Subject: Large six-axis robot arm

Hello,

We make welding and handling equipment and sell it through system integrators, who install it in car-parts plants. They want a large floor-mounted six-axis industrial robot arm from us. We expect to sell 300 a year. The control cabinet exists already.

The arm must carry 210 kg at a reach of 2.7 m, measured from the first axis to the wrist centre. The load's centre may lie 300 mm in front of the tool face and 200 mm off its centreline. We need at least 80°/s on the three main axes and 115°/s on the wrist axes. Stations stand all round, so it must swing through at least 320°. With the arm upright, nothing behind the first axis may sweep beyond a 650 mm radius, because fences stand close. Keep it under 1,250 kg for the integrators' lifting gear.

It goes on floor plates already in use: eight M20 bolts at (±284, ±222) and (±222, ±284) mm from the first axis, and two 12 mm pins on one diagonal, 384 mm out. Existing tools need twelve M10 threads on a 125 mm circle, a 160 mm h7 spigot, a 100 mm H7 recess and two 8 mm pins, opposite each other on the same circle and midway between threads. Supply is 400 V three-phase.

The plants have dust, weld spatter and splashes, so IP54. Snagged cables are the commonest stoppage our integrators report. A trapped person must be freed without drive power. ISO 10218-1 applies.

Building it should cost no more than €26,000 without the cabinet, and tooling must pay for itself within three years.

We have machining centres, lathes, gear cutting and grinding, sheet-metal work, welding, painting and electrical assembly. Foundries, forges, die casters, plastics moulders, spring makers, heat treaters and circuit-board assemblers are within a day's drive.

Regards,
Product management

The designer's answer:

**1. What 210 kg does at each joint**

The load weighs 210 × 9.81 = 2,060 N. With 220 mm from wrist centre to tool face, its centre lies 520 mm ahead and 200 mm aside, 557 mm from the wrist centre.

- Axes 4 and 5: 2,060 × 0.557 = 1,150 N m, plus about 60 for the tilting unit.
- Axis 6: 2,060 × 0.2 = 412 N m.
- Axis 3: 2,060 × (1.267 + 0.557) = 3,760 N m, plus an estimated 1,450 for the arm's own weight.
- Axis 2, leaning fully forward: 2,060 × 2.92 = 6,020 N m from the load, and about 11.7 kN m in all.

**2. One lower arm, with the elbow's drive at the elbow**

The links are 300 mm forward to axis 2, 1,130 mm to axis 3, then 210 mm up and 1,250 mm along. The alternative is a parallel bar that drives the elbow from the shoulder. It would take 91 kg of motor and reducer off the elbow, worth 91 × 9.81 × 1.10 = 980 N m at axis 2. But it needs another lever and more bearings, and its bar crosses the space behind the arm. I keep the single arm and balance the extra weight.

**3. Springs carry half of axis 2**

Without help, axis 2 needs a drive about 1.7 times the size chosen here. A counterweight opposite the arm must clear the floor, so its lever is at most 0.635 m. For 6 kN m it weighs at least 6,000 / (9.81 × 0.635) = 963 kg. That breaks the mass limit. A gas cylinder is lighter but loses charge.

I use three nested steel springs in a swinging barrel, with wires of 26, 17 and 12 mm. The barrel lies behind the shoulder, so the fence circle limits its length. Neighbours are wound in opposite hands so that their coils cannot interlock. They give 13 kN upright. At about 114 N/mm, another 173 mm of stroke brings them to 33 kN at 76° forward. On a 184 mm lever that is 6.0 kN m. The drive is left an estimated 6.4 kN m at worst, near 38°.

The springs also set the forward stop. Horizontal would need 44 mm more stroke, and they have about 32 mm left.

**4. Hollow drives where cables pass, straight ones on axes 2 and 3**

Axes 1 and 4 have hollow reducers with the motor offset on a 4:1 spur pair. Axes 2 and 3 have the motor in line. Cycloidal reducers also serve as the joint bearings.

| Axis | Needed, N m | Reducer rated | Motor × ratio × 0.85 | Speed |
|---|---|---|---|---|
| 1 | acceleration | 4,400 | 35 × 150: 4,460 | 120°/s |
| 2 | 6,400 | 6,900 | 42 × 200: 7,140 | 90°/s |
| 3 | 5,210 | 5,600 | 42 × 180: 6,430 | 100°/s |
| 4 | 1,210 | 1,370 | 14.3 × 128: 1,560 | 140°/s |
| 5 | 1,210 | 1,400 | 6.4 × 274.5: 1,490 | 130°/s |
| 6 | 412 | 620 | 6.4 × 121.5: 660 | 220°/s |

Axis 1 turns an estimated 3,100 kg m² at full stretch. Its 11,000 N m peak gives 3.5 rad/s², so full speed takes at least 0.6 s. Axes 2 and 3 share a motor type, as do 5 and 6, to hold cost and spares down.

Forearm and load put about 3,800 N m of tilting moment on reducer 4, which is ordered for 4,900. At each end of the lower arm, sixteen M16 screws on a 176 mm circle hold by friction: 16 × 130 kN × 0.15 × 0.088 m = 27 kN m, against a 17.25 kN m peak.

**5. Belts in the wrist, not long shafts**

Wrist motors behind the elbow would need no cables through axis 4, but two concentric shafts about 1 m long, with their own bearings and gears. I put both motors crosswise in the forearm, about 1 m from axis 3. Their 13 kg costs 130 N m there. A belt in each cheek of the fork runs to the wrist. One drives reducer 5; the other drives a spiral mitre pair and reducer 6. Tilting therefore also turns axis 6's train, and the controller must cancel that.

**6. No loose cable on the forearm**

An outside hose package is easier to change but catches on panels and takes spatter. Six cables rise through a 74 mm tube in axis 1. A 44 mm conduit runs inside the lower arm and loops to a distribution box on the elbow. Four cables pass through axis 4 in a 44 mm bore. Clamps bound the twisting lengths: 1.5 m for ±180° at axis 1 (120° a metre) and 1.1 m for ±200° at axis 4 (182° a metre).

**7. A swinging stop gives the whole turn**

A fixed stop with a crush tube and pad on each side takes 44 + 2 × 70 = 184 mm, and the turret's dog 30 mm more. On the dog's 275 mm radius that is 45°, leaving 315°, which is too little. A lever that the dog pushes from one pad to the other gives ±180°. Axes 2, 3 and 5 meet polyurethane buffers half a degree or more beyond their ranges. The controller alone limits axes 4 and 6.

**8. Cast iron, with an aluminium forearm**

Welded housings would need many fitted plates and stress relief before boring. Ductile iron castings take the curved, hollow shapes directly at 300 a year. The turret's column sees an estimated ±95 MPa at its foot, against a fatigue limit near 140. The forearm is A356-T6, since iron of the same shape weighs 2.6 times as much.

Cost settles the wrist covers. A die at an assumed €30,000, spread over three years' 900 covers, adds €33 to each, so they are sand cast.

**9. Sealing, and freeing a trapped person**

O-rings seal the reducers, the larger motors and the guard tubes; flat gaskets seal the covers of base, forearm and wrist. Six guarded buttons behind the base each release one brake from the 24 V supply. The arm must be slung first, because a released axis can drop. With no tool and the arm fully forward, the springs' 6.0 kN m beats the arm's own 11.7 − 6.0 = 5.7 kN m, even stretched out, and can throw it back, so it must be held down as well.

**Making**

- Base, turret, balancer bracket and barrel, lower arm, elbow and tilt housings: sand-cast ductile iron, with 3 mm stock on most machined faces. The reducer and motor seats of axes 2 and 3 are each bored in one set-up.
- Forearm and wrist covers: sand-cast A356; the forearm is heat-treated.
- Guard tubes, quill, adapter, piston and caps: turned C45. Tool flange and mitre shaft: 42CrMo4.
- Spur gears: 16MnCr5, hobbed, case-hardened and ground.
- Springs: coiled, ground square, shot peened and preset.
- Plates, flat covers and washers: laser cut. Pulleys: turned 7075.
- Bought: motors, reducers, bearings, mitre gears, belts, seals, buffers, connectors and fasteners.

**Assembly and service**

1. Fit reducer 1 with its centre gear and guard tube to the turret, then bolt on the base, fit the stop lever, coil axis 1's cables in the base and close it from below.
2. Fit motors 1 and 2 and reducer 2, then the lower arm.
3. Close the balancer in a press, hang it, and pin its rod with the arm upright.
4. Build the elbow with drives 3 and 4, bolt it to the arm, and clamp the conduit inside the arm.
5. Build the wrist in the fork, add motors and belts, and bolt on the forearm.
6. Lay and clamp the rest of the harness, close the remaining covers, grease, and set each axis's zero with a gauge.

Belts are reached under the wrist covers. The connector plate draws out on the harness's slack.

**Check against the brief**

- 300 a year: the processes suit it; capacity is to be checked.
- 210 kg at the stated offsets: holding torques met on axes 4 to 6, at least 11% under their ratings on estimated weights. Not shown on axes 2 and 3, which lie only 7% under as drawn and 6% with the longer forearm. Castings, and the tilting capacity of reducers 1 to 3, 5 and 6, are to be tested.
- Reach 2.7 m: missed by 36 mm. The stretched links measure 2,698 mm, but the 76° stop leaves 2,664 mm horizontally. The forearm tube must be 37 mm longer: 300 + 1,096 + 1,304 = 2,700 mm. The load then adds 2,060 × 0.037 = 76 N m to axes 2 and 3, making about 6,480 and 5,290. That is only some 6% under their ratings, so both must be worked out again from weighed parts, with the wrist's own weight moved out too.
- Speeds: allowed by the gearing, 90°/s and 130°/s on the slowest axes, but not shown under load. Lifting at axis 2's worst torque and full speed takes 6,480 × 1.57 / 0.85 = 12.0 kW from a 6.6 kW motor, so the loaded duty is to be tested. So is that of axis 3 at 80°/s, 5,290 × 1.40 / 0.85 = 8.7 kW from 6.6, and of axis 5 at 115°/s, 1,210 × 2.01 / 0.85 = 2.9 kW from 2. Axis 4 takes the same from 3 kW, which is too close on estimated weights. Axis 2 needs 6,480 / (200 × 0.85) = 38 N m at 80°/s merely to keep moving; a motor without torque to spare for acceleration must be replaced by a larger one.
- Swing: met, 360°.
- Rear radius: met, about 550 mm at the balancer's lid.
- Mass: 1,100 kg estimated; to be weighed.
- Floor and tool faces: met, with floor holes at (±284, ±222) and (±222, ±284), pin holes 384 mm out, and the tool's threads, spigot, recess and pin holes drawn to the brief's sizes. The recess and pins are outside ISO 9409-1, so a tool made to that standard must centre on the spigot or use an adapter.
- 400 V: met by 400 V motors; the cabinet's 10 kVA must be checked against axis 2's 12.0 kW. IP54: to be tested; the release buttons lack seals and need rubber boots. Weld spatter: not met at the conduit's bare plastic loops, which need a heat-resistant sleeve.
- Snagging: met only for the robot's own cables along the forearm. The conduit's loops and the motor leads at turret and elbow are exposed, and a tool's hoses must still run outside. Sheet-steel guards must cover the leads. A closed cover over the loops would foul the lower arm as the joints turn, so they need open hoops that turn panels away, tried through the full range. Will the buyer accept a sprung holder for the hoses? Twist life is to be tested.
- Freeing a person: to be tested. The brakes release while the 24 V supply is live, but it must be shown that the slung arm can then be moved against its reducers. If the mains fail too, a battery must keep up the cabinet's 24 V; whether it has one is to be checked.
- ISO 10218-1: not met by the mechanical stops alone. Axis 1's crush tube absorbs about 2.2 kJ of the 6.8 kJ in a full-speed, full-reach crash, and the shoulder's buffers also fall short. So do the elbow's: at 100°/s the load alone brings ½ × 210 × (1.824 × 1.745)² = 1,060 J, which at 10 MPa on 48 × 54 mm needs 41 mm, and they are 25 mm high. Safety-rated controller limits must slow all three axes first, and that needs proof: axis 1, with its drive cut, must meet the pads below √(2 × 2,200 / 3,100) = 1.19 rad/s, or 68°/s, and the shoulder and elbow their buffers at speeds they can absorb. A cabinet without such limits must be given them, since a crush tube for all 6.8 kJ would be 60 × 6.8 / 2.2 = 185 mm long, and the connector box has only 170 mm to a side.
- Cost and tooling payback: not costed. Quotes must be set against the €26,000 and the three years. Shared motors, sand patterns and flat laser-cut parts serve it.

The springs work at up to about 825 MPa, so skipped peening or presetting would let them sag and tire.

The model that follows has none of these changes yet. Still to do:

1. Prove that axis 1, the shoulder and the elbow stop safely, and that the slung arm can be moved without drive power to free a person once a brake is released: holds up release.
2. Redraw the forearm, work out axes 2 and 3 again, and check motors 2 to 5 and the cabinet's supply: holds up release.
3. Shield the cables, seal the release buttons and settle the hoses: before the first delivery.
4. Cost the robot and its tooling: holds up release.

design.py (build123d, millimetres) builds the pieces and their assembly, and ends with product, the parts list, where each made piece names the folder of its shop programs. Its other words: bodies: what moves as one, the first standing still; joins: how the copies of a body hold; joints: a tree, each at 0 in the pose drawn; loops: pins that close a linkage; couples: gears, screws, belts and cables; followers: pushed along until they touch; springs: their two ends; cables: drawn only; order: each copy with the way it comes from, and how far; show: about six seconds of the product at work; stands: false if it is held, hung or bolted down; mounted: what a wall, door or bench holds; pushed: stays until it is moved on; carries: the load of its use; yearly: how many are made in a year; spec: the ratings, loads, sizes and flows of such a product; drives: what moves each axis; tools: tool points with their payload. Part 1 of 5:

FILE: design.py
"""Six-axis industrial robot, 210 kg payload, 2.7 m reach, with a spring balancer and a belt-driven wrist."""

import math
from functools import cache
from typing import NamedTuple

from build123d import *


class Holes(NamedTuple):
    """Like holes in one face, whose z points out of the metal."""

    name: str
    face: Plane
    spots: tuple
    d: float
    depth: float
    kind: str = "tap"  # tap, tap through, ream, blind or clear
    sink: tuple = ()  # counterbore: diameter, depth
    mouth: float = 0  # chamfer, where the hole lies open to the hand

    def places(self, above=0):
        return [self.face.location * Pos(x, y, above) for x, y in self.spots]

    def heads(self):
        return self.places(-self.sink[1] if self.sink else 0)


class Seat(NamedTuple):
    """A bored seat in a face, with the diameter that is cast or drilled before it."""

    name: str
    face: Plane
    d: float
    depth: float
    rough: float


class Land(NamedTuple):
    """A face that is milled flat: a ring (outer, inner diameter) or an oblong (x0, x1, y0, y1)."""

    name: str
    face: Plane
    size: tuple
    stock: float = 3


class Round(NamedTuple):
    """A turned piece, as steps (diameter, from, to) along z."""

    outside: list
    inside: list = []
    grooves: list = []
    edge: float = 0.8
    lead: int = -1  # the step whose high end has a slow cone, over which a seal's lip slides


class Bolts(NamedTuple):
    """A circle of screws."""

    count: int
    circle: float
    d: int
    start: float = 0
    leave_out: tuple = ()

    @property
    def spots(self):
        return tuple(polar(self.circle / 2, self.start + 360 * k / self.count) for k in range(self.count) if k not in self.leave_out)


class Reducer(NamedTuple):
    """A cycloidal reducer; z runs from its output face toward its input."""

    flange_d: float
    flange: tuple  # from, to
    body_d: float
    tail_d: float
    race_d: float
    carrier_d: float
    input_d: float
    nose: float  # how far the carrier stands out of the case
    length: float
    groove: float  # O-ring groove on the case's spigot
    case_bolts: Bolts
    carrier_bolts: Bolts
    sunk: int  # heads of the case screws: sunk on the output side (-1), on the input side (1) or proud (0)
    dowel: tuple  # radius, diameter
    recess_d: float = 0  # in the output face
    tube_d: float = 0


class Motor(NamedTuple):
    """A servo motor; z runs from its flange face along its shaft."""

    square: float
    flange: float
    length: float
    pilot_d: float
    bolts: Bolts
    shaft_d: float
    shaft: tuple  # from its collar to its end
    end_screw: int
    cap: tuple  # over brake and encoder: diameter, length
    plug: int = 23  # thread of its power socket
    step: int = 0  # how far the encoder's cover stands back from the cap, a side


class Clamp(NamedTuple):
    """A cable clamp that stands on a face; the cables pass along the face's x."""

    face: Plane
    width: float
    height: float
    ways: tuple  # diameter, y, z of each cable


class Stop(NamedTuple):
    """A buffer block on the flank of a lug. Its face lies on a radius of the joint, as does the striker's."""

    centre: tuple
    angle: float
    side: int  # the lug stands anticlockwise (1) or clockwise (-1) of the face
    radii: tuple
    y: float


def polar(radius, angle, about=(0, 0)):
    return about[0] + radius * math.cos(math.radians(angle)), about[1] + radius * math.sin(math.radians(angle))


def grid(xs, ys):
    return tuple((x, y) for x in xs for y in ys)


def facing(way, x=0, y=0, z=0):
    """The plane at a point that looks along an axis."""
    normal = {"+x": (1, 0, 0), "-x": (-1, 0, 0), "+y": (0, 1, 0), "-y": (0, -1, 0), "+z": (0, 0, 1), "-z": (0, 0, -1)}[way]
    return Plane((x, y, z), (0, normal[0], 0) if normal[0] else (1, 0, 0), normal)


def flipped(plane):
    return Plane(plane.origin, plane.x_dir, -plane.z_dir)


# ---------------------------------------------------------------- Sizes
# Axes. Each link has its own frame: x forward, y to the robot's left, z up, with the arm upright and the forearm level.
SHOULDER_X, SHOULDER_Z = SHOULDER = 300, 635
ARM_LENGTH = 1130
ELBOW_RISE = 210
FOREARM_LENGTH = 1250
FLANGE_X = 220
ARM_LEAN = 35
FOREARM_DROOP = 4.5
ARM_BACK, ARM_FORWARD = 64, 76
ELBOW_UP, ELBOW_DOWN = 100, 74
SWING, TILT_RANGE = 180, 125  # axes 1 and 5, to each side

# Shop standards
DRAFT = 1.5
STOCK = 3  # on cast faces that are machined
LEAD_IN = 0.8
EDGE_BREAK = 0.5  # on cut edges that a hand meets
MILL_CORNER = 9.5
SLIP = 0.04  # clearance of an h7 spigot, off the shaft; a seat over 100 is gauged and brought to H7 by the offset of its finish pass
RUN = 0.08  # clearance of a plain bearing, off the shaft
PRESS = 0.07  # interference of a bush
SNUG = 0.012  # interference of a bearing's inner ring (k5); its outer ring slides in H7
RACEWAY = 1  # its depth in a bearing's inner ring
SHIM = 1  # a pack of shim rings, made up to suit at assembly
PITCH = {3: 0.5, 4: 0.7, 5: 0.8, 6: 1, 8: 1.25, 10: 1.5, 12: 1.75, 16: 2, 24: 3}  # ISO 261
TAP_DRILL = {3: 2.5, 4: 3.3, 5: 4.2, 6: 5, 8: 6.8, 10: 8.5, 12: 10.2, 16: 14, 24: 21}
CLEAR = {3: 3.4, 4: 4.5, 5: 5.5, 6: 6.6, 8: 9, 10: 11, 12: 13.5, 16: 17.5}  # ISO 273
SINK = {5: (10, 5.5), 6: (11, 6.5), 8: (15, 8.5), 10: (18, 10.5), 12: (20, 13), 16: (26, 17)}  # DIN 974
HEAD = {4: (7, 3), 5: (8.5, 4), 6: (10, 5), 8: (13, 6), 10: (16, 8), 12: (18, 10), 16: (24, 14)}  # ISO 4762: head, key
BUTTON = {3: (5.7, 2), 4: (7.6, 2.5), 6: (10.5, 4), 8: (14, 5), 10: (17.5, 6)}  # ISO 7380: head, key
KEY = {19: (6, 2.8), 22: (6, 2.8), 35: (10, 3.3)}  # DIN 6885: width, depth in the hub; an h9 key bears on both flanks of a JS9 keyway
DIAMOND = {8: (1.5, 7), 12: (2, 10)}  # head of a diamond dowel: width of its two lands, and across its relieved corners
THIN_SHEET, SHEET, THICK_SHEET, PLATE = 1.9, 3.04, 4.76, 7.94
CORD, GROOVE_DEPTH, GROOVE_WIDTH = 2, 1.6, 2.65  # O-rings
SEAL_1, SEAL_4, SEAL_5, SEAL_6 = (80, 100, 10), (50, 68, 8), (19, 30, 7), (30, 47, 7)  # DIN 3760
SEAL_LEAD = (2, 6)  # depth and length of the 18 degree lead-in of a seal's journal
GAUGE = (6, 8)  # each axis has two reamed holes, which take the pins of the mastering gauge only at its zero

# Drives: catalogue sizes of cycloidal reducers and servo motors
REDUCER_1 = Reducer(410, (44, 80), 340, 328, 308, 270, 104, 10, 128, 88, Bolts(16, 376, 12, 11.25), Bolts(12, 220, 16, 15), -1, (110, 12), 98, 80)
REDUCER_2 = Reducer(352, (58, 83), 314, 298, 280, 244, 54, 10, 156, 91, Bolts(32, 333, 10), Bolts(16, 176, 16, 11.25), 0, (66, 12))
REDUCER_3 = REDUCER_2._replace(flange_d=325, body_d=284, tail_d=274, race_d=260, carrier_d=220, length=146, case_bolts=Bolts(32, 304, 10))
REDUCER_4 = Reducer(244, (7, 35), 210, 200, 188, 152, 70, 7, 100, 42, Bolts(16, 226, 8, 11.25), Bolts(10, 124, 12, 18), -1, (62, 8), 68, 50)
REDUCER_5 = Reducer(220, (68, 85), 192, 192, 176, 156, 19, 6, 85, 60, Bolts(24, 206, 6, 7.5), Bolts(16, 124, 12, 11.25, (0, 1, 6, 7, 8, 9, 14, 15)), 1, (-62, 8))
REDUCER_6 = Reducer(178, (-2, 28), 142, 132, 124, 110, 19, 6, 70, 35, Bolts(12, 160, 8, 15), Bolts(10, 80, 8, 18), -1, (44, 8), 56)
SPIGOT = 20  # length of a reducer's seat
PILOT = 4  # depth of the recess that takes a carrier
LARGE_MOTOR = Motor(180, 20, 260, 114.3, Bolts(4, 200, 12, 45), 35, (12, 79), 10, (124, 85), 40)
SHOULDER_MOTOR = LARGE_MOTOR._replace(length=282, step=24)  # axes 2 and 3
MEDIUM_MOTOR = Motor(130, 12, 262, 110, Bolts(4, 145, 8, 45), 22, (12, 55), 8, (104, 80))
SMALL_MOTOR = Motor(100, 10, 182, 95, Bolts(4, 115, 6, 45), 19, (18, 40), 6, (82, 54))
MOTOR_PILOT, ENCODER_COVER = 6, 28
SIGNAL_PLUG, SOCKET = 17, (4, 8)  # its thread; the collar and thread length of a socket
PLUG = {17: (1, 26, 32, 13), 23: (1, 26, 32, 15), 40: (1.5, 44, 50, 26)}  # by thread: pitch, height, reach and diameter of the cable outlet
GEAR_MODULE, GEAR_WIDTH, GEAR_WEB, PINION_WIDTH, BACKLASH = 2, 20, 11, 24, 0.16
TEETH_1, TEETH_4 = (30, 120), (22, 88)  # pinion, centre gear
DATUM_BORE = {1: 90, 4: 56}  # bored through with the reducer's seat; the motor's pilot is set out from it on the other side
SLEEVE_GAP, SLEEVE_FLANGE = 2, 12  # the hollow input's flange, behind the reducer
GEAR_BOLTS = {REDUCER_1: Bolts(6, 140, 8), REDUCER_4: Bolts(6, 100, 8)}
TUBE_WALL, TUBE_PLAY, TUBE_SEAT, TUBE_JOURNAL = 3, 0.2, (0.02, 24), 24  # its seat in the carrier: interference, end; the hard length under the seal

# Base
BASE_HEIGHT, BASE_WALL = 152, 30
BASE_FLARE = [(4, 291, 352), (24, 280, 330), (50, 260, 292), (90, 232, 246), (125, 212, 215), (BASE_HEIGHT, 205, 205)]  # z, radius to a side, to a corner
FOOT_HEIGHT, FOOT_RELIEF = 25, 4
FOOT_EDGE = [(215, 80), (312, 190), (326, 238)]  # half of a foot's outline
FOOT_HOLES, FOOT_PITCH = 358, 44
FOOT_SPOT = (38, 1)  # diameter and depth of the spot face under a floor bolt
BASE_SEAT, BASE_FLOOR, BASE_RECESS = 112, 74, 352
BOTTOM_HALF, BOTTOM_CORNER, BOTTOM_Z, BOTTOM_RIM = 283, 139, 7, 16  # the rebate of the bottom cover
BOX_REAR, BOX_FRONT, BOX_HALF, BOX_HEIGHT, BOX_WALL = -385, -257, 170, 252, 16
BOX_ROOF = 28
BOX_FLOOR, TUNNEL_HALF, NECK_ROOM = 20, 120, (148, 118)  # half width, ceiling
PANEL_Z, PANEL, PANEL_OPENING = 136, (300, 212), (260, 168)
POWER_INLET, SIGNAL_INLET, INLET_HEIGHT = (-52, -58, 112), (74, -58, 65), 36  # x, y, length of the cut-outs for sizes 24B and 10B
BUTTON_SPOTS, BUTTON_NECK, EARTH_SPOT, LOCK_WASHER = grid(range(-110, 41, 30), (-12,)), 4, (100, -12), 0.7
GUARD, GUARD_SPOTS, GUARD_HOLE = (-134, 64, -27, 3), grid((-126, 56), (-12,)), 14  # keeps a foot or a tool off the brake buttons
BRAKE_BOARD, BATTERY_BOARD, BOARD_Y, BOARD_THICK, STANDOFF = (-52, 140, 64), (74, 96, 64), 44, 1.6, 12  # x, length, width
CELL_HOLDERS, HOLDER_RIVETS = grid((-22,), (-16, 4)), ((2.75, 6), (49.25, -6))  # for AA cells
# The stop lever swings between two pads on the connector box, which lets axis 1 make a whole turn and no more. The crush tube behind each pad bears the drive's peak (63 kN), folds at
# about 105 kN, half of what breaks its lug, and takes 2.2 kJ: the loaded arm at full reach from 70 degrees a second. Tube and pad are renewed after a crash
LEVER_X, LEVER_Z, LEVER = -350, BOX_HEIGHT + 3, [(0, 0, 24), (85, 0, 15)]
LEVER_THICK, LEVER_TIP, LEVER_BUFFER = 27, (80, 20), 48  # where its tip starts, and how thick it is; where the pads meet it
LEVER_BORE, LEVER_SEAT = 33, (30, 26)
CRUSH_SECTION, CRUSH_WALL, CRUSH_LENGTH = (50, 30), 3, 60  # EN 10219
CRUSH_SCREW, CRUSH_TRIGGER = 48, 18  # from the pad: its screw, and the holes that start the first fold
LEVER_PAD, LEVER_LUG = (10, 5), (64, 44)  # the pad's thickness and plug; the lug's width and thickness

# Turret
TURRET_BOTTOM = BASE_SEAT + REDUCER_1.flange[1]
RING_R, RING_TOP, RING_WALL, DECK_R, DECK_Z = 217, 275, 36, 196, 324
GEAR_CEILING, PAD_Z = 290, 332
VENT_Z, VENT_ROOM = 304, [(0, 0, 58), (-45, -82, 14)]  # the top of the gear room, from under the seal to the vent plug
MOTOR_1_Y = GEAR_MODULE * sum(TEETH_1) / 2
HUB_R, HUB_NEAR, HUB_FAR, HUB_FAR_R = 190, -77, 98, 176
MOTOR_WALL, MOTOR_SEAT_D = 29, 240  # motors 2 and 3
ARM_FACE = -82  # where the lower arm lies against both reducers
CARRIER_Y = ARM_FACE - PILOT
CASE_SEAT_Y = CARRIER_Y + REDUCER_2.flange[1]
MOTOR_Y = {r: CARRIER_Y + r.length + 2 + MOTOR_WALL for r in (REDUCER_2, REDUCER_3)}
MOTOR_2_Y, MOTOR_3_Y = MOTOR_Y.values()
MOUTH_R = {REDUCER_2: 179, REDUCER_3: 168}  # round the flange of each
COLUMN = [(222, 110, 208, 56, 60), (270, 100, 233, 76, 90), (322, 98, 267, 76, 92), (350, 112, 291, 69, 85), (400, 126, 346, 67, 83), (450, 134, 394, 67, 83), (500, 138, 412, 67, 83), (540, 140, 420, 67, 80), (580, 142, 424, 67, 76)]  # z, rear, front, near, far
COLUMN_BLEND, HUB_BLEND = 20, 8  # where the column runs into the ring and into the hub
COLUMN_ROOM = [(185, 372, 30), (318, 424, 14), (180, 432, 28)]
COLUMN_EDGE, COLUMN_INSIDE, COLUMN_WINDOW = 24, (-42, 58), (200, 406, 40)
CHEEK = [(-60, 285, 30), (84, 280, 30), (86, 384, 68), (-300, 195, 476), (-230, 620, 64), (-470, 290, -330)]
CHEEK_INNER, CHEEK_OUTER, CHEEK_BEND = -335, -367, 190
CHEEK_BOSSES, BOSS_D = grid((-52, 6), (388, 474, 529)), 32
HOLDER_AT = Pos(38, -80, PAD_Z) * Rot(0, 0, -58)  # the conduit's holder
HOLDER, HOLDER_EYE, HOLDER_SPOTS = (46, 76, 110), 72, grid((32,), (-24, 24))  # foot, width, height
CONDUIT_D, FITTING = 44, (50, 60, 36)  # its fitting: thread, body, length
FITTING_HOLE, BEND_RADIUS = FITTING[0] + 0.5, 4
LUG_WIDTH, BUFFER_HEIGHT, BUFFER_BACK = 37, 25, 5  # a polyurethane block on a steel back
SHOULDER_BUFFER, SHOULDER_BUFFER_Y = ((201, 237), 80), -34  # radii, width: it bears the arm with its load at 10 MPa
SHOULDER_STRIKER, GAUGE_2_Y = (38, 52), -7  # its faces, from the front of the upright arm; the gauge pin goes through it
OVERTRAVEL = 0.5  # degrees from the end of a range to its buffer, at least
ROUND_BUFFER = (40, 15)  # diameter, height; on axis 5
DOG, DOG_R, DOG_Z = 275, 15, (257, 290)  # under the column: it pushes the stop lever aside

# Balancer; x runs from its trunnions toward the arm
TRUNNION_X, TRUNNION_Z = TRUNNION = -230, 620
BALANCER_Y = -185
EAR_X, EAR_Z = EAR = -185, -5
EAR_R, EAR_SLOT, EAR_SLOT_X, EAR_FACE = 50, 48, -143, -233
EAR_POCKET = [(*EAR, 34), (-140, -70, 14), (-152, 48, 14)]  # it cores out the back of the inner ear
BARREL_R, BARREL_WALL, BARREL_REAR, BARREL_FRONT, BARREL_NOSE = 143, 15, -200, 264, 48
RECESS_R, RECESS_X, END_WALL = 72, 222, 18
GUIDE_R, GUIDE_REAR = 46, 150
LIFT_BOSS = (62, 52, 156)  # x, diameter, height
BARREL_SPOT = (-85, 30, 1.5)  # x, diameter and depth of the spot face behind it
TRUNNION_BEARING, TRUNNION_SHOULDER, END_FLOAT = (35, 72, 23), (44, 160), 0.25  # 22207: it aligns itself and floats in its cap, so cheek and bracket may spring
V_RING = (70, 80, 5, 7)  # its seat, lip, body width and fitted width
CAP_SEAT, CAP_SPIGOT, CAP_FLANGE, CAP_CROWN, CAP_BOLTS = 187, 86, (116, 12), (84, 26), Bolts(6, 100, 6)
BRACKET_FOOT, BRACKET_THICK = (-205, -100, -35, 82), 45
BRACKET_BOLTS, BRACKET_DOWELS = grid((-184, -121), (36, 64)), grid((-152.5,), (26, 64))
LID_THICK, LID_RIM, LID_CROWN, LID_SPIGOT, LID_BOLTS = 18, 10, 246, 5, Bolts(12, 268, 8, 15)
BARREL_BORE, GUIDE_RING = (250, 215), (245, 4, 14)  # diameter, depth; the groove of the ring on which the piston runs in it
PISTON_STEPS, PISTON_BACK = ((248, 18), (188, 30), (142, 38), (104, 48)), 537  # diameter, height; from the pin
ROD_D, ROD_THREAD, ROD_BUSH, WIPER = 40, (24, 32), (50, 60), 7
ROD_FLATS = (36, 8, 30)  # across, and from and to behind the eye, where the wiper never comes
EYE_R, EYE_WIDTH, EYE_NECK, EYE_BUSH_D = 36, 40, (75, 44), 42
PIN_D, PIN_HEAD, PIN_LENGTH, PIN_BOLTS = 35, (64, 9), 112, Bolts(3, 49, 5)
FREE_LENGTH = 510
OUTER_SPRING = {"wire": 26, "outer": 242, "active_coils": 6, "free_length": FREE_LENGTH, "hand": "right"}
MIDDLE_SPRING = {"wire": 17, "outer": 178, "active_coils": 7.5, "free_length": FREE_LENGTH, "hand": "left"}
INNER_SPRING = {"wire": 12, "outer": 130, "active_coils": 10, "free_length": FREE_LENGTH, "hand": "right"}
SPRINGS = {"Outer spring": OUTER_SPRING, "Middle spring": MIDDLE_SPRING, "Inner spring": INNER_SPRING}  # ends closed and ground, shot peened and preset; 13 kN upright, 33 kN at full lean
SPRING_SEATS = (240, RECESS_X - END_WALL, RECESS_X - END_WALL - 8)  # in the barrel, each round a pilot

# Lower arm
ARM_HUB_R, ARM_TOP_R, ARM_WALL, ARM_EDGE, WINDOW_EDGE = 180, 150, 15, 16, 6
ARM_PARTING, ARM_FLOOR, BELLY_DRAFT = -102, -126, 10
ARM_OUTLINE = [(0, 0, ARM_HUB_R), (2714, 640, -2600), (0, ARM_LENGTH, ARM_TOP_R), (-1582, 650, -1500), (-274, 267, -200), (0, 0, ARM_HUB_R), (-207, 85, -40), (*EAR, EAR_R)]
ARM_ROOM = [(14, 0, 140), (2714, 600, -2622), (0, ARM_LENGTH, 128), (-1582, 650, -1522), (-274, 267, -222)]
ARM_HOLLOW, HOLLOW_R = (-60, 210, 510), 120  # in its back, for the barrel while the rear buffer gives: floor, start, end
ARM_CROWN = [(-200, -200), (-243, 0), (-262, 300), (-250, 700), (-210, ARM_LENGTH), (-186, 1300)]  # y, z
BELLY_Y, BELLY = -28, (252, 380, 800, 905)  # its depth; where it starts, is full, falls and ends
STRIKER_Y = SHOULDER_BUFFER_Y + SHOULDER_BUFFER[1] / 2
ARM_BOSS_X, ARM_BOSS_Z, ARM_BOSS_R = 14, 590, 28  # on the belly, level with the striker: the arm is craned in by it
SHOULDER_WINDOW = [(0, -16, 120), (2, 125, 57)]
ELBOW_WINDOW = [(0, ARM_LENGTH - 88, 70), (0, ARM_LENGTH, 114)]
ARM_PADS, ARM_PAD_HOLES, ARM_PAD_R = ((14, -267, 240), (4, -239, 930)), (-60, -20, 20, 60), 15  # bars: the inner holes hold the conduit's clamps, the outer a user's
CLAMP_SEAT, CONDUIT_CLAMP = 29, (66, 30, 42)  # from a bar to the clamp's seat inside; its width, thickness and centre height
HUB_COVER_D, HUB_COVER_BOLTS, HUB_WEB, HUB_HOLE = 208, Bolts(3, 124, 6, 60), 100, 56

# Elbow housing
ELBOW_R, ELBOW_WEB, ELBOW_WALL = 175, (-12, 46), 18
ELBOW_OUTLINE = [(0, 0, ELBOW_R), (215, 150, 92), (-20, 150, 70)]
ELBOW_BODY = [(-118, 108, 14, 6, 20), (-60, 160, 70, 24, 44), (20, 178, 82, 42, 62), (120, 196, 100, 84, 92), (220, 208, 118, 116, 117), (305, 210, 126, 126, 126)]  # x, centre z, half height, near, far
NOSE_R, NOSE_X = 122, 375
MOTOR_4_X, MOTOR_4_Z = 240, ELBOW_RISE + GEAR_MODULE * sum(TEETH_4) / 2
BLOCK_FRONT, BLOCK_HALF, PINION_HUMP, GEAR_WALL_X = 284, 68, (50, 330), 266
HOOD_R, HOOD_ANGLES, HOOD_Y = (168, 200), (14, 86), -73  # the arch between the lugs of axis 3; the angles are those of the buffers' faces
ELBOW_BUFFER, ELBOW_BUFFER_Y, STRIKER_WIDTH = ((172, 220), 54), (-48, -76), 44  # radii, width; front and rear
GAUGE_3_ANGLE = 180 - 180 / REDUCER_3.case_bolts.count  # between two of the reducer's screws
TROUGH, TROUGH_FLOOR_R = (-30, MOTOR_4_X - STOCK, 90, 330), 182
TROUGH_MOUTH, TROUGH_NOTCH = [(0, 10, 20), (110, 4, 55)], (100, 226, 186, 300, 30)
MOTOR_BED = (-74, 244)  # its near wall and floor
BOX_PLATE, BOX_PLATE_TAB, BOX_PLATE_SPOTS = (68, 286, 358, 440), (242, 323), ((255, 336), (273, 336), (271, 372))
JUNCTION, JUNCTION_AT = (124, 64, 70), (160, 404)  # the harness's distribution box
USER_PAD = Plane((212, -119, 236), (*polar(1, -13), 0), (*polar(1, -103), 0.2))  # nine tapped holes for a user's valves
USER_PAD_SIZE, USER_PAD_PITCH = 76, 24

# Forearm; x counts from axis 3
CARRIER_4_X = NOSE_X + REDUCER_4.flange[1]
FOREARM_ROOT, FOREARM_FLANGE, FOREARM_WALL = 438, 24, 12
FOREARM_BOLTS, FOREARM_PILOT, FOREARM_DOWEL = Bolts(16, 225, 8, 11.25), (186, 6), (106, 8)
ROOT_WASHER, ROOT_POCKET, BALL_CORNER = (8.4, 17, 4), (12, 35, 64), 3.175  # bore, diameter, thickness; radius, flare and length of its pocket
GAUGE_PAD, GAUGE_PAD_HEIGHT = (9, 7), 4  # half sizes
FOREARM_TUBE = [(455, 108, 108, 108, 105, 105), (530, 104, 104, 104, 101, 101), (610, 104, 103, 103, 98, 100), (720, 117, 103, 103, 78, 98), (830, 131, 103, 103, 62, 92), (910, 137, 101, 103, 56, 84), (985, 139, 98, 103, 54, 76)]  # x, near, far, half height, near and far corner
FORK = [(972, 0, 106), (FOREARM_LENGTH, 0, 116)]
FAR_FORK = [(972, 0, 90), (FOREARM_LENGTH, 0, 72)]
FORK_INNER, FORK_WEB, FORK_RIM, RIM_WALL = 95, 113, 146, 8
THROAT = [(1124, 25), (1052, 125)]  # x, z of the fork's throat
THROAT_BUFFER, THROAT_HOLLOW = 120, (91, 127)  # along the tilted nose; radius and angle of the room that it has as the buffers give
COVER_HEIGHT, COVER_WALL, COVER_EDGE, GASKET, GASKET_SHEET = 20, 4.5, 9, 0.8, 1
COVER_SCREWS, COVER_INSET = {-1: (1015, 1185), 1: (965, 1185)}, 9  # x of those along the sides; one more at each tip
COVER_POST = (8, FORK_RIM - FORK_WEB - REDUCER_5.flange[1] + REDUCER_5.flange[0], 8)  # across flats, height, stud: it stands on reducer 5 and takes the near cover's front screw
FACET_X, FACET_Y, FACET_ANGLE = 615, 107, 7  # the access plate's tip and slant
ACCESS_LENGTH, ACCESS_HALF = 208, 56
ACCESS_SPOTS = ((11, 0), (110, 43), (110, -43), (197, 40), (197, -40))

BELT_PITCH, BELT_WIDTH, BELT_BACK, PITCH_LINE = 8, 20, 2.6, 0.686  # HTD 8M
SMALL_PULLEY, LARGE_PULLEY = 24, 36
PULLEY_Y, PULLEY_WIDTH, PULLEY_FLANGE, PULLEY_GROOVE = FORK_WEB + SMALL_MOTOR.shaft[0], 23, (8, 2), (5.6, 3.6)
MOTOR_5_X, MOTOR_6_X = FOREARM_LENGTH - 307.6, FOREARM_LENGTH - 203.4  # for belts of 856 and 648
MOTOR_PLATE, PLATE_SPOTS, PLATE_SLOT = (54, 73), grid((-8, 24), (-63, 63)), 4  # half sizes
MOTOR_WINDOW, HAND_HOLES = (56, 53, 16), ((40, 52, 30), (40, 62, 18))  # half sizes, corner
DRUM_R, DRUM_HALF, TILT_NOSE_R, TILT_SEAT, CARRIER_5_Y = 96, 91, 89, 59, FORK_WEB - REDUCER_5.flange[0]
END_CAP, GAUGE_6_X = (68, 8), 130  # it closes the hole through which the quill's seat is bored
CARRIER_6_X = 196
TILT_NOSE_X = CARRIER_6_X - REDUCER_6.flange[1]
MITRE_MODULE, MITRE_TEETH, MITRE_FACE, MITRE_HUB, MITRE_BACK, MITRE_FRONT = 2.5, 24, 12, 44, 48, 23
MITRE_SPIRAL = 35  # degrees; the pair runs flooded in semi-fluid grease, at 2,970 r/min and 9.3 m/s at most
MITRE_BEARING, SHAFT_BEARING, INPUT_BEARING, SUPPORT_BEARING = (20, 42, 12), (20, 47, 14), (30, 72, 19), (65, 100, 18)  # 6004, 6204, 6306, 6013
INPUT_BEARING_X = 64
INPUT_CLIP, INPUT_CLIP_X, INPUT_SEAT = (75, 2.65, 2.5), INPUT_BEARING_X + INPUT_BEARING[2] + SHIM, 27  # DIN 472 72, behind the outer ring: it takes the mitre gear's thrust, 280 N and 710 at peak
NEEDLE_BEARING = (19, 27, 16)  # NK 19/16, in the carrier of reducer 6
QUILL_SPIGOT, QUILL_FLANGE, QUILL_ENDS, QUILL_BOLTS = 66, (98, 12), (50, 130), Bolts(6, 84, 6, 30)
SPACER = (27, 5)
QUILL_BEARINGS = (MITRE_BACK + SHIM + SPACER[1], PULLEY_Y - SPACER[1] - SHAFT_BEARING[2])
QUILL_SEAL = QUILL_BEARINGS[1] - SEAL_LEAD[1] - SEAL_6[2]
OUTER_CLIP, INNER_CLIP = (62, 2.65, 2.5), (49.5, 1.85, 1.75)  # DIN 471 65 and DIN 472 47: groove, its width, thickness
FLANGE_D, FLANGE_THICK, FLANGE_SPIGOT, FLANGE_RECESS = 170, 20, (160, 8), (100, 6)
FLANGE_BOLTS, FLANGE_PINS = Bolts(12, 125, 10), Bolts(2, 125, 8, 45)

# Harness
TRUNK, POWER, WRIST_POWER, SIGNAL, EARTH, WIRE = 22, 14, 11, 7, 5, 3  # diameters; the earth leads are 6 mm2
CLAMP_THICK, ENTRY_FLANGE, ENTRY_SPIGOT = 16, 6, 8  # the rubber inserts of all clamps are 1 under their cables, and are drawn squeezed
TURRET_CLAMP, TURRET_CLAMP_SPOTS = (56, 56), grid((-46, 46), (-46, 46))  # half sizes; it holds the cables 10 off the mouth of guard tube 1
ELBOW_CLAMP, ELBOW_CLAMP_SPOTS = (46, 35), grid((-37, 37), (0,))
BUNDLE_1 = ((POWER, -10, 17), (SIGNAL, -21, 5), (POWER, 8, 18), (SIGNAL, 20, 5), (TRUNK, -9, -13), (POWER, 13, -15))  # diameter and place in guard tube 1
BUNDLE_4 = ((WRIST_POWER, 8, -8), (SIGNAL, 8, 8), (WRIST_POWER, -8, 8), (SIGNAL, -8, -8))
POLES = ((POWER_INLET, -12), (SIGNAL_INLET, -24), (POWER_INLET, -40), (SIGNAL_INLET, -8), (POWER_INLET, 30), (SIGNAL_INLET, 18))  # where each of BUNDLE_1 leaves its inlet
TUNNEL_Z = (52, 67, 42, 32, 47, 38)  # and its height as it leaves the connector box
BASE_CLAMP, BASE_CLAMP_SPOTS, CLAMP_POST = (-112, 112, -76, -22), grid((-102, 102), (-30,)), 70  # it stands on the connector plate and draws out with it
LOOP_R, LOOP_Z, LOOP_BEND = 178, 34, 86  # the slack of axis 1 lies in the base: 1.5 m free, so 120 degrees of twist a metre
COIL_R, COIL_X, COIL_PITCH = 62, 537, 68  # that of axis 4 lies in the forearm: 1.1 m free, in two turns that open and close as it rolls
COIL_IN, COIL_OUT = [(420, 0, 0), (479, 25, -19), (527, 53, 42)], [(660, COIL_R, 675), (686, COIL_R, 712), (727, COIL_R, 720)]  # x, radius, angle
FOREARM_CLAMP = Clamp(facing("-y", 735, 82), 60, 36, tuple((d, z, 20 - y) for d, y, z in BUNDLE_4))
EARTH_POINT = facing("-x", BOX_FRONT - BOX_WALL - 8, -90, 170)  # behind the connector plate

# Where each link stands
ARM_AT = Pos(SHOULDER_X, 0, SHOULDER_Z) * Rot(0, -ARM_LEAN, 0)
ELBOW_AT = ARM_AT * Pos(0, 0, ARM_LENGTH) * Rot(0, ARM_LEAN + FOREARM_DROOP, 0)
FOREARM_AT = ELBOW_AT * Pos(0, 0, ELBOW_RISE)
WRIST_AT = FOREARM_AT * Pos(FOREARM_LENGTH, 0, 0)
ROD_LINE = (ARM_AT * Pos(EAR_X, 0, EAR_Z)).position - Vector(TRUNNION_X, 0, TRUNNION_Z)
BARREL_AT = Pos(TRUNNION_X, BALANCER_Y, TRUNNION_Z) * Rot(0, -math.degrees(math.atan2(ROD_LINE.Z, ROD_LINE.X)), 0)
ROD_AT = BARREL_AT * Pos(ROD_LINE.length, 0, 0)
PISTON_X = ROD_LINE.length - PISTON_BACK
for spring, seat, (_, step) in zip(SPRINGS.values(), SPRING_SEATS, PISTON_STEPS):
    spring["fitted_length"] = seat - PISTON_X - step
PANEL_FACE = facing("-x", BOX_REAR, 0, PANEL_Z)
FACET = Plane((FACET_X, -FACET_Y, 0), (*polar(1, -FACET_ANGLE), 0), (*polar(1, -90 - FACET_ANGLE), 0))

# A striker stands OVERTRAVEL short of its buffer at the end of the range
SHOULDER_STOPS = [Stop(SHOULDER, angle + side * (lean + OVERTRAVEL), side, SHOULDER_BUFFER[0], SHOULDER_BUFFER_Y) for angle, side, lean in zip(SHOULDER_STRIKER, (-1, 1), (ARM_FORWARD, ARM_BACK))]
ELBOW_STOPS = [Stop((0, 0), angle, side, ELBOW_BUFFER[0], y) for angle, side, y in zip(HOOD_ANGLES, (1, -1), ELBOW_BUFFER_Y)]
ELBOW_STRIKERS = [stop._replace(centre=(0, ARM_LENGTH), angle=stop.angle - stop.side * (turn + OVERTRAVEL), side=-stop.side) for stop, turn in zip(ELBOW_STOPS, (ELBOW_DOWN, ELBOW_UP))]
DOG_REACH = Vector(polar(DOG, -SWING - OVERTRAVEL)) - Vector(LEVER_X, 0)
LEVER_SLANT = math.degrees(math.asin((LEVER[0][2] - LEVER[1][2]) / LEVER[1][0]))
LEVER_SWING = math.degrees(math.atan2(DOG_REACH.Y, DOG_REACH.X) + math.asin((LEVER[0][2] + DOG_R) / DOG_REACH.length)) - LEVER_SLANT


# ---------------------------------------------------------------- Machined faces, seats and holes
def tapped(name, face, bolts, depth, kind="tap", mouth=0):
    return Holes(name, face, bolts.spots, bolts.d, depth, kind, mouth=mouth)


def passing(name, face, bolts, depth, sunk=False, mouth=0):
    return Holes(name, face, bolts.spots, CLEAR[bolts.d], depth, "clear", SINK[bolts.d] if sunk else (), mouth)


def dowelled(face, dowel):
    radius, d = dowel
    return Holes("dowel", face, ((radius, 0),), d, d + 1, "ream")


def holding(face, spots, depth):
    """Holes by which a casting is screwed to the machine's table."""
    return Holes("holding screws", face, tuple(spots), CLEAR[8], depth, "clear")


def clamp_holes(clamp):
    return Holes("cable clamp screws", clamp.face, grid((0,), (7 - clamp.width / 2, clamp.width / 2 - 7)), 6, 12)


def one(name, face, d, depth, kind="tap", sink=()):
    return Holes(name, face, ((0, 0),), d, depth, kind, sink)


def buffer_spots(width):
    return grid((0,), (11 - width / 2, width / 2 - 11))


def buffer_holes(stop, width):
    """The screws of a buffer block, in the drafted flank of its lug."""
    slope, back = math.tan(math.radians(DRAFT)), stop.angle + 90 * stop.side
    x, z = polar(BUFFER_HEIGHT - slope * stop.y, back, polar(sum(stop.radii) / 2, stop.angle, stop.centre))
    (ux, uz), (nx, nz) = polar(1, stop.angle), polar(-1, back)
    return Holes("buffer screws", Plane((x, stop.y, z), (ux, 0, uz), (nx, -slope, nz)), buffer_spots(width), 6, 13)


def crush_tube(side):
    """Where a crush tube lies on the connector box: z runs from its pad, which the stop lever's flank meets squarely, to its lug; y is up."""
    flank = side * (LEVER_SWING - LEVER_SLANT)
    mouth = Pos(LEVER_X, 0, BOX_HEIGHT + CRUSH_SECTION[1] / 2) * Rot(0, 0, flank) * Pos(LEVER_BUFFER, side * (LEVER[0][2] + LEVER_PAD[0] + 0.5))
    return Plane(mouth.position, (*polar(-side, flank), 0), (*polar(side, flank + 90), 0)).location


def throat_buffer(end, side):
    """The seat of a buffer in a corner of the fork's throat; at each end of its range the tilt housing's nose lies in the vee of two."""
    nose = Plane((FOREARM_LENGTH, 0, 0), (0, side, 0), (1, 0, 0)).rotated((0, end * (TILT_RANGE + OVERTRAVEL), 0))
    return one("buffer", flipped(radial(nose.offset(THROAT_BUFFER), -45 * end * side, TILT_NOSE_R + ROUND_BUFFER[1])), 8, 13)


def radial(axis, angle, radius):
    """The plane that touches a barrel about a plane's normal."""
    return Plane(axis.location * Rot(0, 0, angle) * Rot(0, 90, 0) * Pos(0, 0, radius))


def gauge_hole(axis, angle, radius, depth=GAUGE[1]):
    return one("mastering gauge", radial(axis, angle, radius), GAUGE[0], depth, "ream")


def grease_hole(axis, angle, radius, wall):
    """New grease goes in here, at the reducer's input end, and drives the old through it to the drain plug at its output end."""
    return one("grease plug", radial(axis, angle, radius), 10, wall, "tap through")


def cover_spots(side):
    (x0, _, r0), (x1, _, r1) = FORK if side < 0 else FAR_FORK
    along = [(x, s * (r0 + (r1 - r0) * (x - x0) / (x1 - x0) - COVER_INSET)) for x in COVER_SCREWS[side] for s in (-1, 1)]
    return ((x0 - r0 + COVER_INSET, 0), *along, (x1 + (REDUCER_5.case_bolts.circle / 2 if side < 0 else r1 - COVER_INSET), 0))


def rim_spots(side):
    """The cover screws that go into a cheek's rim."""
    return cover_spots(side)[:-1] if side < 0 else cover_spots(side)


def bottom_spots():
    edge, straight = BOTTOM_HALF - BOTTOM_RIM / 2, BOTTOM_HALF - BOTTOM_CORNER
    along = [k * straight / 3 for k in (-3, -1, 1, 3)]
    return (*grid((-edge, edge), along), *grid(along, (-edge, edge)), *(polar(math.hypot(straight, straight) + edge - straight, a) for a in CORNERS))


def board_spots(board):
    _, length, width = board
    return grid((5 - length / 2, length / 2 - 5), (5 - width / 2, width / 2 - 5))


def inlet_spots(inlet):
    length = inlet[2]
    return grid((-length / 2 - 9, length / 2 + 9), (-16, 16))


def drive_seat(r, x, z):
    """What the turret and the elbow housing have alike: the seats of a main reducer and its motor."""
    case, motor = facing("-y", x, CASE_SEAT_Y, z), facing("+y", x, MOTOR_Y[r], z)
    return {
        "case face": Land("reducer face", case, (r.flange_d + 3, r.body_d - 2 * STOCK)),
        "case seat": Seat("reducer seat", case, r.body_d, SPIGOT + 2, r.body_d - 2 * STOCK),
        "case": tapped("reducer screws", case, r.case_bolts, 23),
        "motor face": Land("motor face", motor, (MOTOR_SEAT_D, LARGE_MOTOR.pilot_d - 2 * STOCK)),
        "motor seat": Seat("motor pilot", motor, LARGE_MOTOR.pilot_d, MOTOR_WALL + 1, LARGE_MOTOR.pilot_d - 2 * STOCK),
        "motor": tapped("motor screws", motor, LARGE_MOTOR.bolts, 18),
    }


CORNERS = range(45, 360, 90)
CRUSH_HOLES = {
    "screw": one("tube screw", facing("+y", 0, CRUSH_WALL - CRUSH_SECTION[1] / 2, CRUSH_SCREW), CLEAR[6], CRUSH_WALL, "clear"),
    "key": one("way for the screw", facing("+y", 0, CRUSH_SECTION[1] / 2, CRUSH_SCREW), SINK[6][0], CRUSH_WALL, "clear"),
    **{way: one("trigger", facing(way, z=CRUSH_TRIGGER).offset(CRUSH_SECTION[0] / 2), 16, CRUSH_WALL, "clear") for way in ("-x", "+x")},
}
PANEL_SPOTS = (*grid((10 - PANEL[0] / 2, 0, PANEL[0] / 2 - 10), (10 - PANEL[1] / 2, PANEL[1] / 2 - 10)), *grid((10 - PANEL[0] / 2, PANEL[0] / 2 - 10), (0,)))
FLOOR_SPOTS = tuple(polar(FOOT_PITCH, a + s, polar(FOOT_HOLES, a)) for a in CORNERS for s in (-90, 90))
FLOOR_BOLTS = Holes("floor bolts", facing("+z", z=FOOT_HEIGHT - FOOT_SPOT[1]), FLOOR_SPOTS, 22, FOOT_HEIGHT - FOOT_SPOT[1], "clear", mouth=EDGE_BREAK)
BASE = {
    **{f"foot {a}": Land("foot", Plane(Rot(0, 0, a) * facing("-z").location), (200, 405, -100, 100)) for a in CORNERS},
    "carrier seat": Seat("carrier seat", facing("+z", z=BASE_SEAT + PILOT), REDUCER_1.carrier_d, PILOT, REDUCER_1.tube_d - 2 * TUBE_WALL),
    "panel face": Land("panel face", PANEL_FACE, (-BOX_HALF - 20, BOX_HALF + 20, -PANEL[1] / 2 - 2, PANEL[1] / 2 + 20), 9),
    "carrier": Holes("carrier screws", facing("-z", z=BASE_FLOOR - STOCK), REDUCER_1.carrier_bolts.spots, CLEAR[16], BASE_SEAT - BASE_FLOOR + STOCK, "clear", (30, STOCK)),
    "dowel": dowelled(facing("+z", z=BASE_SEAT), REDUCER_1.dowel),
    "floor": FLOOR_BOLTS,
    "floor seats": FLOOR_BOLTS._replace(face=facing("+z", z=FOOT_HEIGHT), sink=FOOT_SPOT),
    "jack": Holes("levelling screws and lifting eyes", facing("+z", z=FOOT_HEIGHT), tuple(polar(FOOT_HOLES, a) for a in CORNERS), 24, FOOT_HEIGHT, "tap through", mouth=EDGE_BREAK),
    "pins": Holes("locating pins", facing("-z"), tuple(polar(FOOT_HOLES + 26, a) for a in CORNERS[::2]), 12, 12, "ream"),
    "bottom": Holes("bottom cover screws", facing("-z", z=BOTTOM_Z), bottom_spots(), 4, 6.5),
    "earth": one("earth screw", EARTH_POINT, 6, 13),
    "panel": Holes("panel screws", PANEL_FACE, PANEL_SPOTS, 6, 11),
    "lever face": Land("seat of the stop lever", facing("+z", LEVER_X, 0, LEVER_Z), (2 * LEVER[0][2] + 8, 0)),
    "lever": Seat("seat of the lever pin", facing("+z", LEVER_X, 0, LEVER_Z), *LEVER_SEAT, 0),
    **{f"tube {side}": one("crush tube screw", Plane(crush_tube(side) * CRUSH_HOLES["screw"].places(-CRUSH_WALL)[0]), 6, 11) for side in (-1, 1)},
    "gauge": gauge_hole(facing("+z", z=BASE_HEIGHT - 12), 90, 209, GAUGE[1] + 2),
}

TURRET_UNDER, TURRET_TOP, MOTOR_1_FACE = facing("-z", z=TURRET_BOTTOM), facing("+z", z=PAD_Z), facing("+z", 0, MOTOR_1_Y, PAD_Z)
CHEEK_FACE, BRACKET_FACE = (facing(way, TRUNNION_X, BALANCER_Y + s * CAP_SEAT, TRUNNION_Z) for way, s in (("-y", -1), ("+y", 1)))
TURRET = {
    "ring face": Land("reducer 1 face", TURRET_UNDER, (2 * RING_R + 16, REDUCER_1.body_d - 2 * STOCK)),
    "ring seat": Seat("reducer 1 seat", TURRET_UNDER, REDUCER_1.body_d, SPIGOT + 2, REDUCER_1.body_d - 2 * STOCK),
    "ring": tapped("reducer 1 screws", TURRET_UNDER, REDUCER_1.case_bolts, 25),
    "motor 1 face": Land("motor 1 pad", MOTOR_1_FACE, (-98, 98, -98, 98)),
    "bracket face": Land("bracket pad", TURRET_TOP, (BRACKET_FOOT[0] - 10, BRACKET_FOOT[1] + 10, BRACKET_FOOT[2] - 10, BRACKET_FOOT[3] + 10)),
    "seal face": Land("cable clamp pad", TURRET_TOP, (-TURRET_CLAMP[0] - 10, TURRET_CLAMP[0] + 10) * 2),
    "holder face": Land("conduit holder pad", Plane(HOLDER_AT), (-14, HOLDER[0] + 10, -HOLDER[1] / 2 - 10, HOLDER[1] / 2 + 10)),
    "motor 1 seat": Seat("motor 1 pilot", MOTOR_1_FACE, LARGE_MOTOR.pilot_d, MOTOR_PILOT + 2, 80),
    "datum": Seat("datum bore", facing("-z", z=VENT_Z), DATUM_BORE[1], PAD_Z + STOCK + 1 - VENT_Z, DATUM_BORE[1] - 2 * STOCK),
    "seal seat": Seat("seal seat", TURRET_TOP, SEAL_1[1], SEAL_1[2] + ENTRY_SPIGOT + 4, DATUM_BORE[1]),
    "clamp": Holes("cable clamp screws", TURRET_TOP, TURRET_CLAMP_SPOTS, 6, 12),
    "motor 1": tapped("motor 1 screws", MOTOR_1_FACE, LARGE_MOTOR.bolts, 23),
    "bracket": Holes("bracket screws", TURRET_TOP, BRACKET_BOLTS, 16, 29),
    "dowels": Holes("bracket dowels", TURRET_TOP, BRACKET_DOWELS, 12, 13, "ream"),
    "holder": Holes("holder screws", Plane(HOLDER_AT), HOLDER_SPOTS, 6, 12),
    **drive_seat(REDUCER_2, *SHOULDER),
    "cap face": Land("trunnion boss", CHEEK_FACE, (CAP_FLANGE[0] + 12, CAP_SPIGOT - 10)),
    "cap seat": Seat("trunnion bore", CHEEK_FACE, CAP_SPIGOT, CHEEK_INNER - BALANCER_Y + CAP_SEAT + 0.5, CAP_SPIGOT - 2 * STOCK),
    "cap": tapped("cap screws", CHEEK_FACE, CAP_BOLTS, 13),
    "fork": Holes("fork-lift pocket screws", facing("-y", y=BALANCER_Y - CAP_SEAT - STOCK), CHEEK_BOSSES, 12, 22, mouth=EDGE_BREAK),
    **{f"shoulder buffer {stop.side}": buffer_holes(stop, SHOULDER_BUFFER[1]) for stop in SHOULDER_STOPS},
    "gauge 1": gauge_hole(facing("+z", z=TURRET_BOTTOM + 12), 90, RING_R),
    "gauge 2": gauge_hole(facing("-y", SHOULDER_X, GAUGE_2_Y, SHOULDER_Z), sum(SHOULDER_STRIKER) / 2, HUB_R - 2),
    "grease 1": one("grease plug", facing("+z", *VENT_ROOM[1][:2], DECK_Z), 10, DECK_Z - VENT_Z, "tap through"),  # axis 1 is filled from the reducer's plug until grease comes out here
    **{f"grease 2 {a}": grease_hole(facing("-y", SHOULDER_X, 38, SHOULDER_Z), a, HUB_R - 4, 34) for a in (-14, 14)},
}

BRACKET = {
    "holding": holding(facing("-y", y=BRACKET_FOOT[2]), ((-190, 410), (-130, 410), (-200, 520)), 36),
    "sole": Land("sole", facing("-z", z=PAD_Z), (BRACKET_FOOT[0] - 10, BRACKET_FOOT[1] + 10, -BRACKET_FOOT[3] - 10, 10 - BRACKET_FOOT[2]), 6),
    "cap face": Land("trunnion boss", BRACKET_FACE, (CAP_FLANGE[0] + 12, CAP_SPIGOT - 10)),
    "cap seat": TURRET["cap seat"]._replace(face=BRACKET_FACE),
    "cap": tapped("cap screws", BRACKET_FACE, CAP_BOLTS, 13),
    "foot": Holes("foot screws", facing("+z", z=PAD_Z + BRACKET_THICK + 6), BRACKET_BOLTS, CLEAR[16], BRACKET_THICK + 6, "clear", (26, 6)),
    "dowels": Holes("dowels", facing("+z", z=PAD_Z + BRACKET_THICK + 4), BRACKET_DOWELS, 12, BRACKET_THICK + 6, "ream"),
}

PIN_FACE = facing("-y", EAR_X, EAR_FACE, EAR_Z)
CONDUIT_CLAMP_HOLES = Holes("conduit clamp screws", facing("-z"), grid(ARM_PAD_HOLES[1:3], (0,)), 6, 16)

ARM = {
    "holding": holding(facing("-y", y=ARM_FLOOR), (polar((HUB_HOLE + HUB_WEB) / 4, a, (0, z)) for a in CORNERS for z in (0, ARM_LENGTH)), 36),
    "pin recess": Land("pin head recess", PIN_FACE, (PIN_HEAD[0] + 1, 0), 15),
    "pin": one("balancer pin", PIN_FACE, PIN_D, PIN_LENGTH + 2, "ream"),
    "pin screws": tapped("pin screws", PIN_FACE, PIN_BOLTS, 11),
    "lift": one("eye bolt", facing("+y", ARM_BOSS_X, STRIKER_Y, ARM_BOSS_Z), 16, 28)._replace(mouth=EDGE_BREAK),
    **{f"pad {z}": Holes("user's holes", facing("-y", x, y, z), grid(ARM_PAD_HOLES[::3], (0,)), 8, 11, mouth=EDGE_BREAK) for x, y, z in ARM_PADS},
    **{f"clamp {z}": Holes("conduit clamp screws", facing("-y", x, y, z), CONDUIT_CLAMP_HOLES.spots, CLEAR[6], CLAMP_SEAT, "clear", SINK[6], EDGE_BREAK) for x, y, z in ARM_PADS},
    "gauge 2": gauge_hole(facing("-y", y=GAUGE_2_Y), sum(SHOULDER_STRIKER) / 2, SHOULDER_BUFFER[0][1] + 2, 46),
    "gauge 3": gauge_hole(facing("-y", 0, ARM_PARTING, ARM_LENGTH), GAUGE_3_ANGLE, ARM_TOP_R),
}
for end, r, z, reach in (("shoulder", REDUCER_2, 0, HUB_R + 3), ("elbow", REDUCER_3, ARM_LENGTH, HOOD_R[0] - 3)):
    ARM |= {
        f"{end} face": Land(f"{end} face", facing("+y", 0, ARM_FACE, z), (2 * reach, HUB_WEB)),
        f"{end} seat": Seat(f"{end} carrier seat", facing("+y", 0, ARM_FACE, z), r.carrier_d, PILOT, HUB_WEB - 4),
        f"{end} floor": Land(f"{end} floor", facing("-y", 0, ARM_FLOOR, z), (HUB_COVER_D + 3, HUB_WEB - 4)),
        end: passing("carrier screws", facing("-y", 0, ARM_FLOOR, z), r.carrier_bolts, CARRIER_Y - ARM_FLOOR, True),
        f"{end} dowel": dowelled(facing("+y", 0, CARRIER_Y, z), r.dowel),
        f"{end} cover": tapped("cover screws", facing("-y", 0, ARM_FLOOR, z), HUB_COVER_BOLTS, 11),
    }

NOSE_FACE, MOTOR_4_FACE = facing("+x", NOSE_X, 0, ELBOW_RISE), facing("-x", MOTOR_4_X, 0, MOTOR_4_Z)
ELBOW = {
    "holding": holding(facing("-y", y=-40), ((186, 10), (200, 42), (228, 66), (-45, 192), (-65, 183), (-85, 172)), 96),
    **drive_seat(REDUCER_3, 0, 0),
    "nose face": Land("reducer 4 face", NOSE_FACE, (2 * NOSE_R + 16, REDUCER_4.body_d - 2 * STOCK)),
    "nose seat": Seat("reducer 4 seat", NOSE_FACE, REDUCER_4.body_d, SPIGOT + 2, REDUCER_4.body_d - 2 * STOCK),
    "seal seat": Seat("seal seat", facing("+x", GEAR_WALL_X, 0, ELBOW_RISE), SEAL_4[1], SEAL_4[2], DATUM_BORE[4] - 2 * STOCK),
    "datum": Seat("datum bore", facing("+x", GEAR_WALL_X - SEAL_4[2], 0, ELBOW_RISE), DATUM_BORE[4], GEAR_WALL_X - SEAL_4[2] - TROUGH[1] + 1, DATUM_BORE[4] - 2 * STOCK),
    "clamp": Holes("cable clamp screws", facing("-x", TROUGH[1], 0, ELBOW_RISE), ELBOW_CLAMP_SPOTS, 6, 12),
    "nose": tapped("reducer 4 screws", NOSE_FACE, REDUCER_4.case_bolts, 18),
    "motor 4 face": Land("motor 4 face", MOTOR_4_FACE, (-70, 70, -58.5, 72)),
    "motor 4 seat": Seat("motor 4 pilot", MOTOR_4_FACE, MEDIUM_MOTOR.pilot_d, MOTOR_PILOT + 2, 60),
    "motor 4": tapped("motor 4 screws", MOTOR_4_FACE, MEDIUM_MOTOR.bolts, 15),
    "plate face": Land("box plate pad", facing("+y", y=BLOCK_HALF), (MOTOR_4_X - 12, BLOCK_FRONT + 10, -BOX_PLATE[3], 3 - BOX_PLATE_TAB[1])),
    "plate": Holes("box plate screws", facing("+y", y=BLOCK_HALF), tuple((x, -z) for x, z in BOX_PLATE_SPOTS), 8, 14),
    "user": Holes("user's holes", USER_PAD, grid(*[(-USER_PAD_PITCH, 0, USER_PAD_PITCH)] * 2), 8, 10, mouth=EDGE_BREAK),
    **{f"elbow buffer {stop.side}": buffer_holes(stop, ELBOW_BUFFER[1]) for stop in ELBOW_STOPS},
    "gauge 3": gauge_hole(facing("-y"), GAUGE_3_ANGLE, ELBOW_R),
    "gauge 4": gauge_hole(NOSE_FACE.offset(-12), 180, NOSE_R),
    "grease 3": grease_hole(facing("-y", y=27), GAUGE_3_ANGLE + 45, ELBOW_R - 1, 37),
    "grease 4": grease_hole(facing("+x", 325, 0, ELBOW_RISE), 30, NOSE_R + 1, 23),
}

ROOT_FACE = facing("-x", FOREARM_ROOT)
FOREARM = {
    "root face": Land("root face", ROOT_FACE, (2 * NOSE_R + 16, FOREARM_PILOT[0] - 50)),
    "root seat": Seat("pilot", ROOT_FACE, *FOREARM_PILOT, FOREARM_PILOT[0] - 16),
    "root": passing("root screws", ROOT_FACE, FOREARM_BOLTS, FOREARM_FLANGE),
    "holding": holding(facing("+x", THROAT[0][0]), grid(range(-60, 61, 24), (-10, 10)), FOREARM_WALL + 6),
    **{f"round buffer {end} {side}": throat_buffer(end, side) for end, side in grid((-1, 1), (-1, 1))},
    "gauge 4": gauge_hole(facing("+x", FOREARM_ROOT + FOREARM_FLANGE / 2), 180, NOSE_R + GAUGE_PAD_HEIGHT),
    "gauge 5": gauge_hole(facing("-y", FOREARM_LENGTH, -(FORK_INNER + FORK_WEB) / 2), 90, FORK[1][2] + 2),
    "dowel": dowelled(ROOT_FACE, FOREARM_DOWEL),
    "case face": Land("reducer 5 face", facing("-y", FOREARM_LENGTH, -FORK_WEB), (REDUCER_5.flange_d + 0.8, REDUCER_5.body_d - 2 * STOCK), FORK_RIM - FORK_WEB),
    "case seat": Seat("reducer 5 seat", facing("-y", FOREARM_LENGTH, -FORK_WEB), REDUCER_5.body_d, FORK_WEB - FORK_INNER + 1, REDUCER_5.body_d - 2 * STOCK),
    "case": tapped("reducer 5 screws", facing("-y", FOREARM_LENGTH, -FORK_WEB), REDUCER_5.case_bolts, FORK_WEB - FORK_INNER, "tap through"),
    "bearing seat": Seat("support bearing seat", facing("+y", FOREARM_LENGTH, FORK_WEB + STOCK), SUPPORT_BEARING[1], FORK_WEB + STOCK - FORK_INNER + 1, SUPPORT_BEARING[1] - 2 * STOCK),
    "clamp": clamp_holes(FOREARM_CLAMP),
    "access": Holes("access plate screws", FACET, ACCESS_SPOTS, 4, 7.5),
}
for name, way, side, x in (("near", "-y", -1, MOTOR_5_X), ("far", "+y", 1, MOTOR_6_X)):
    FOREARM |= {
        f"{name} plate": Holes("motor plate screws", facing(way, x, side * FORK_WEB), PLATE_SPOTS, 6, FORK_WEB - FORK_INNER + 2),
        f"{name} cover": Holes("cover screws", facing(way, y=side * FORK_RIM), rim_spots(side), 5, 12),
    }

TILT_NOSE, QUILL_FACE, CARRIER_5_FACE = facing("+x", TILT_NOSE_X), facing("+y", y=TILT_SEAT), facing("-y", y=-CARRIER_5_Y)
TILT = {
    "nose face": Land("reducer 6 face", TILT_NOSE, (2 * TILT_NOSE_R + 16, REDUCER_6.body_d - 2 * STOCK)),
    "nose seat": Seat("reducer 6 seat", TILT_NOSE, REDUCER_6.body_d, SPIGOT + 2, REDUCER_6.body_d - 2 * STOCK),
    "bearing seat": Seat("input bearing seat", facing("+x", INPUT_BEARING_X + INPUT_SEAT), INPUT_BEARING[1], INPUT_SEAT, INPUT_BEARING[1] - 2 * STOCK),
    "nose": tapped("reducer 6 screws", TILT_NOSE, REDUCER_6.case_bolts, 16),
    "carrier seat": Seat("carrier seat", CARRIER_5_FACE.offset(PILOT), REDUCER_5.carrier_d, PILOT, END_CAP[0] - 2 * STOCK),
    "cap seat": Seat("end cap seat", CARRIER_5_FACE, END_CAP[0], END_CAP[1] + 8, END_CAP[0] - 2 * STOCK),
    "carrier": tapped("carrier screws", CARRIER_5_FACE, REDUCER_5.carrier_bolts, 21),
    "dowel": dowelled(CARRIER_5_FACE, REDUCER_5.dowel),
    "quill face": Land("quill face", QUILL_FACE, (QUILL_FLANGE[0] + 2, QUILL_SPIGOT - 2 * STOCK)),
    "quill seat": Seat("quill seat", QUILL_FACE, QUILL_SPIGOT, 24, QUILL_SPIGOT - 2 * STOCK),
    "quill": tapped("quill screws", QUILL_FACE, QUILL_BOLTS, 14.5),
    "gauge 5": gauge_hole(facing("-y", y=-30), 90, DRUM_R),
    "gauge 6": gauge_hole(facing("+x", GAUGE_6_X), 180, TILT_NOSE_R + GAUGE_PAD_HEIGHT),
    "grease": grease_hole(facing("-y", y=12), 180, DRUM_R + 1, 28),
}

BARREL_BACK = facing("-x", BARREL_REAR)
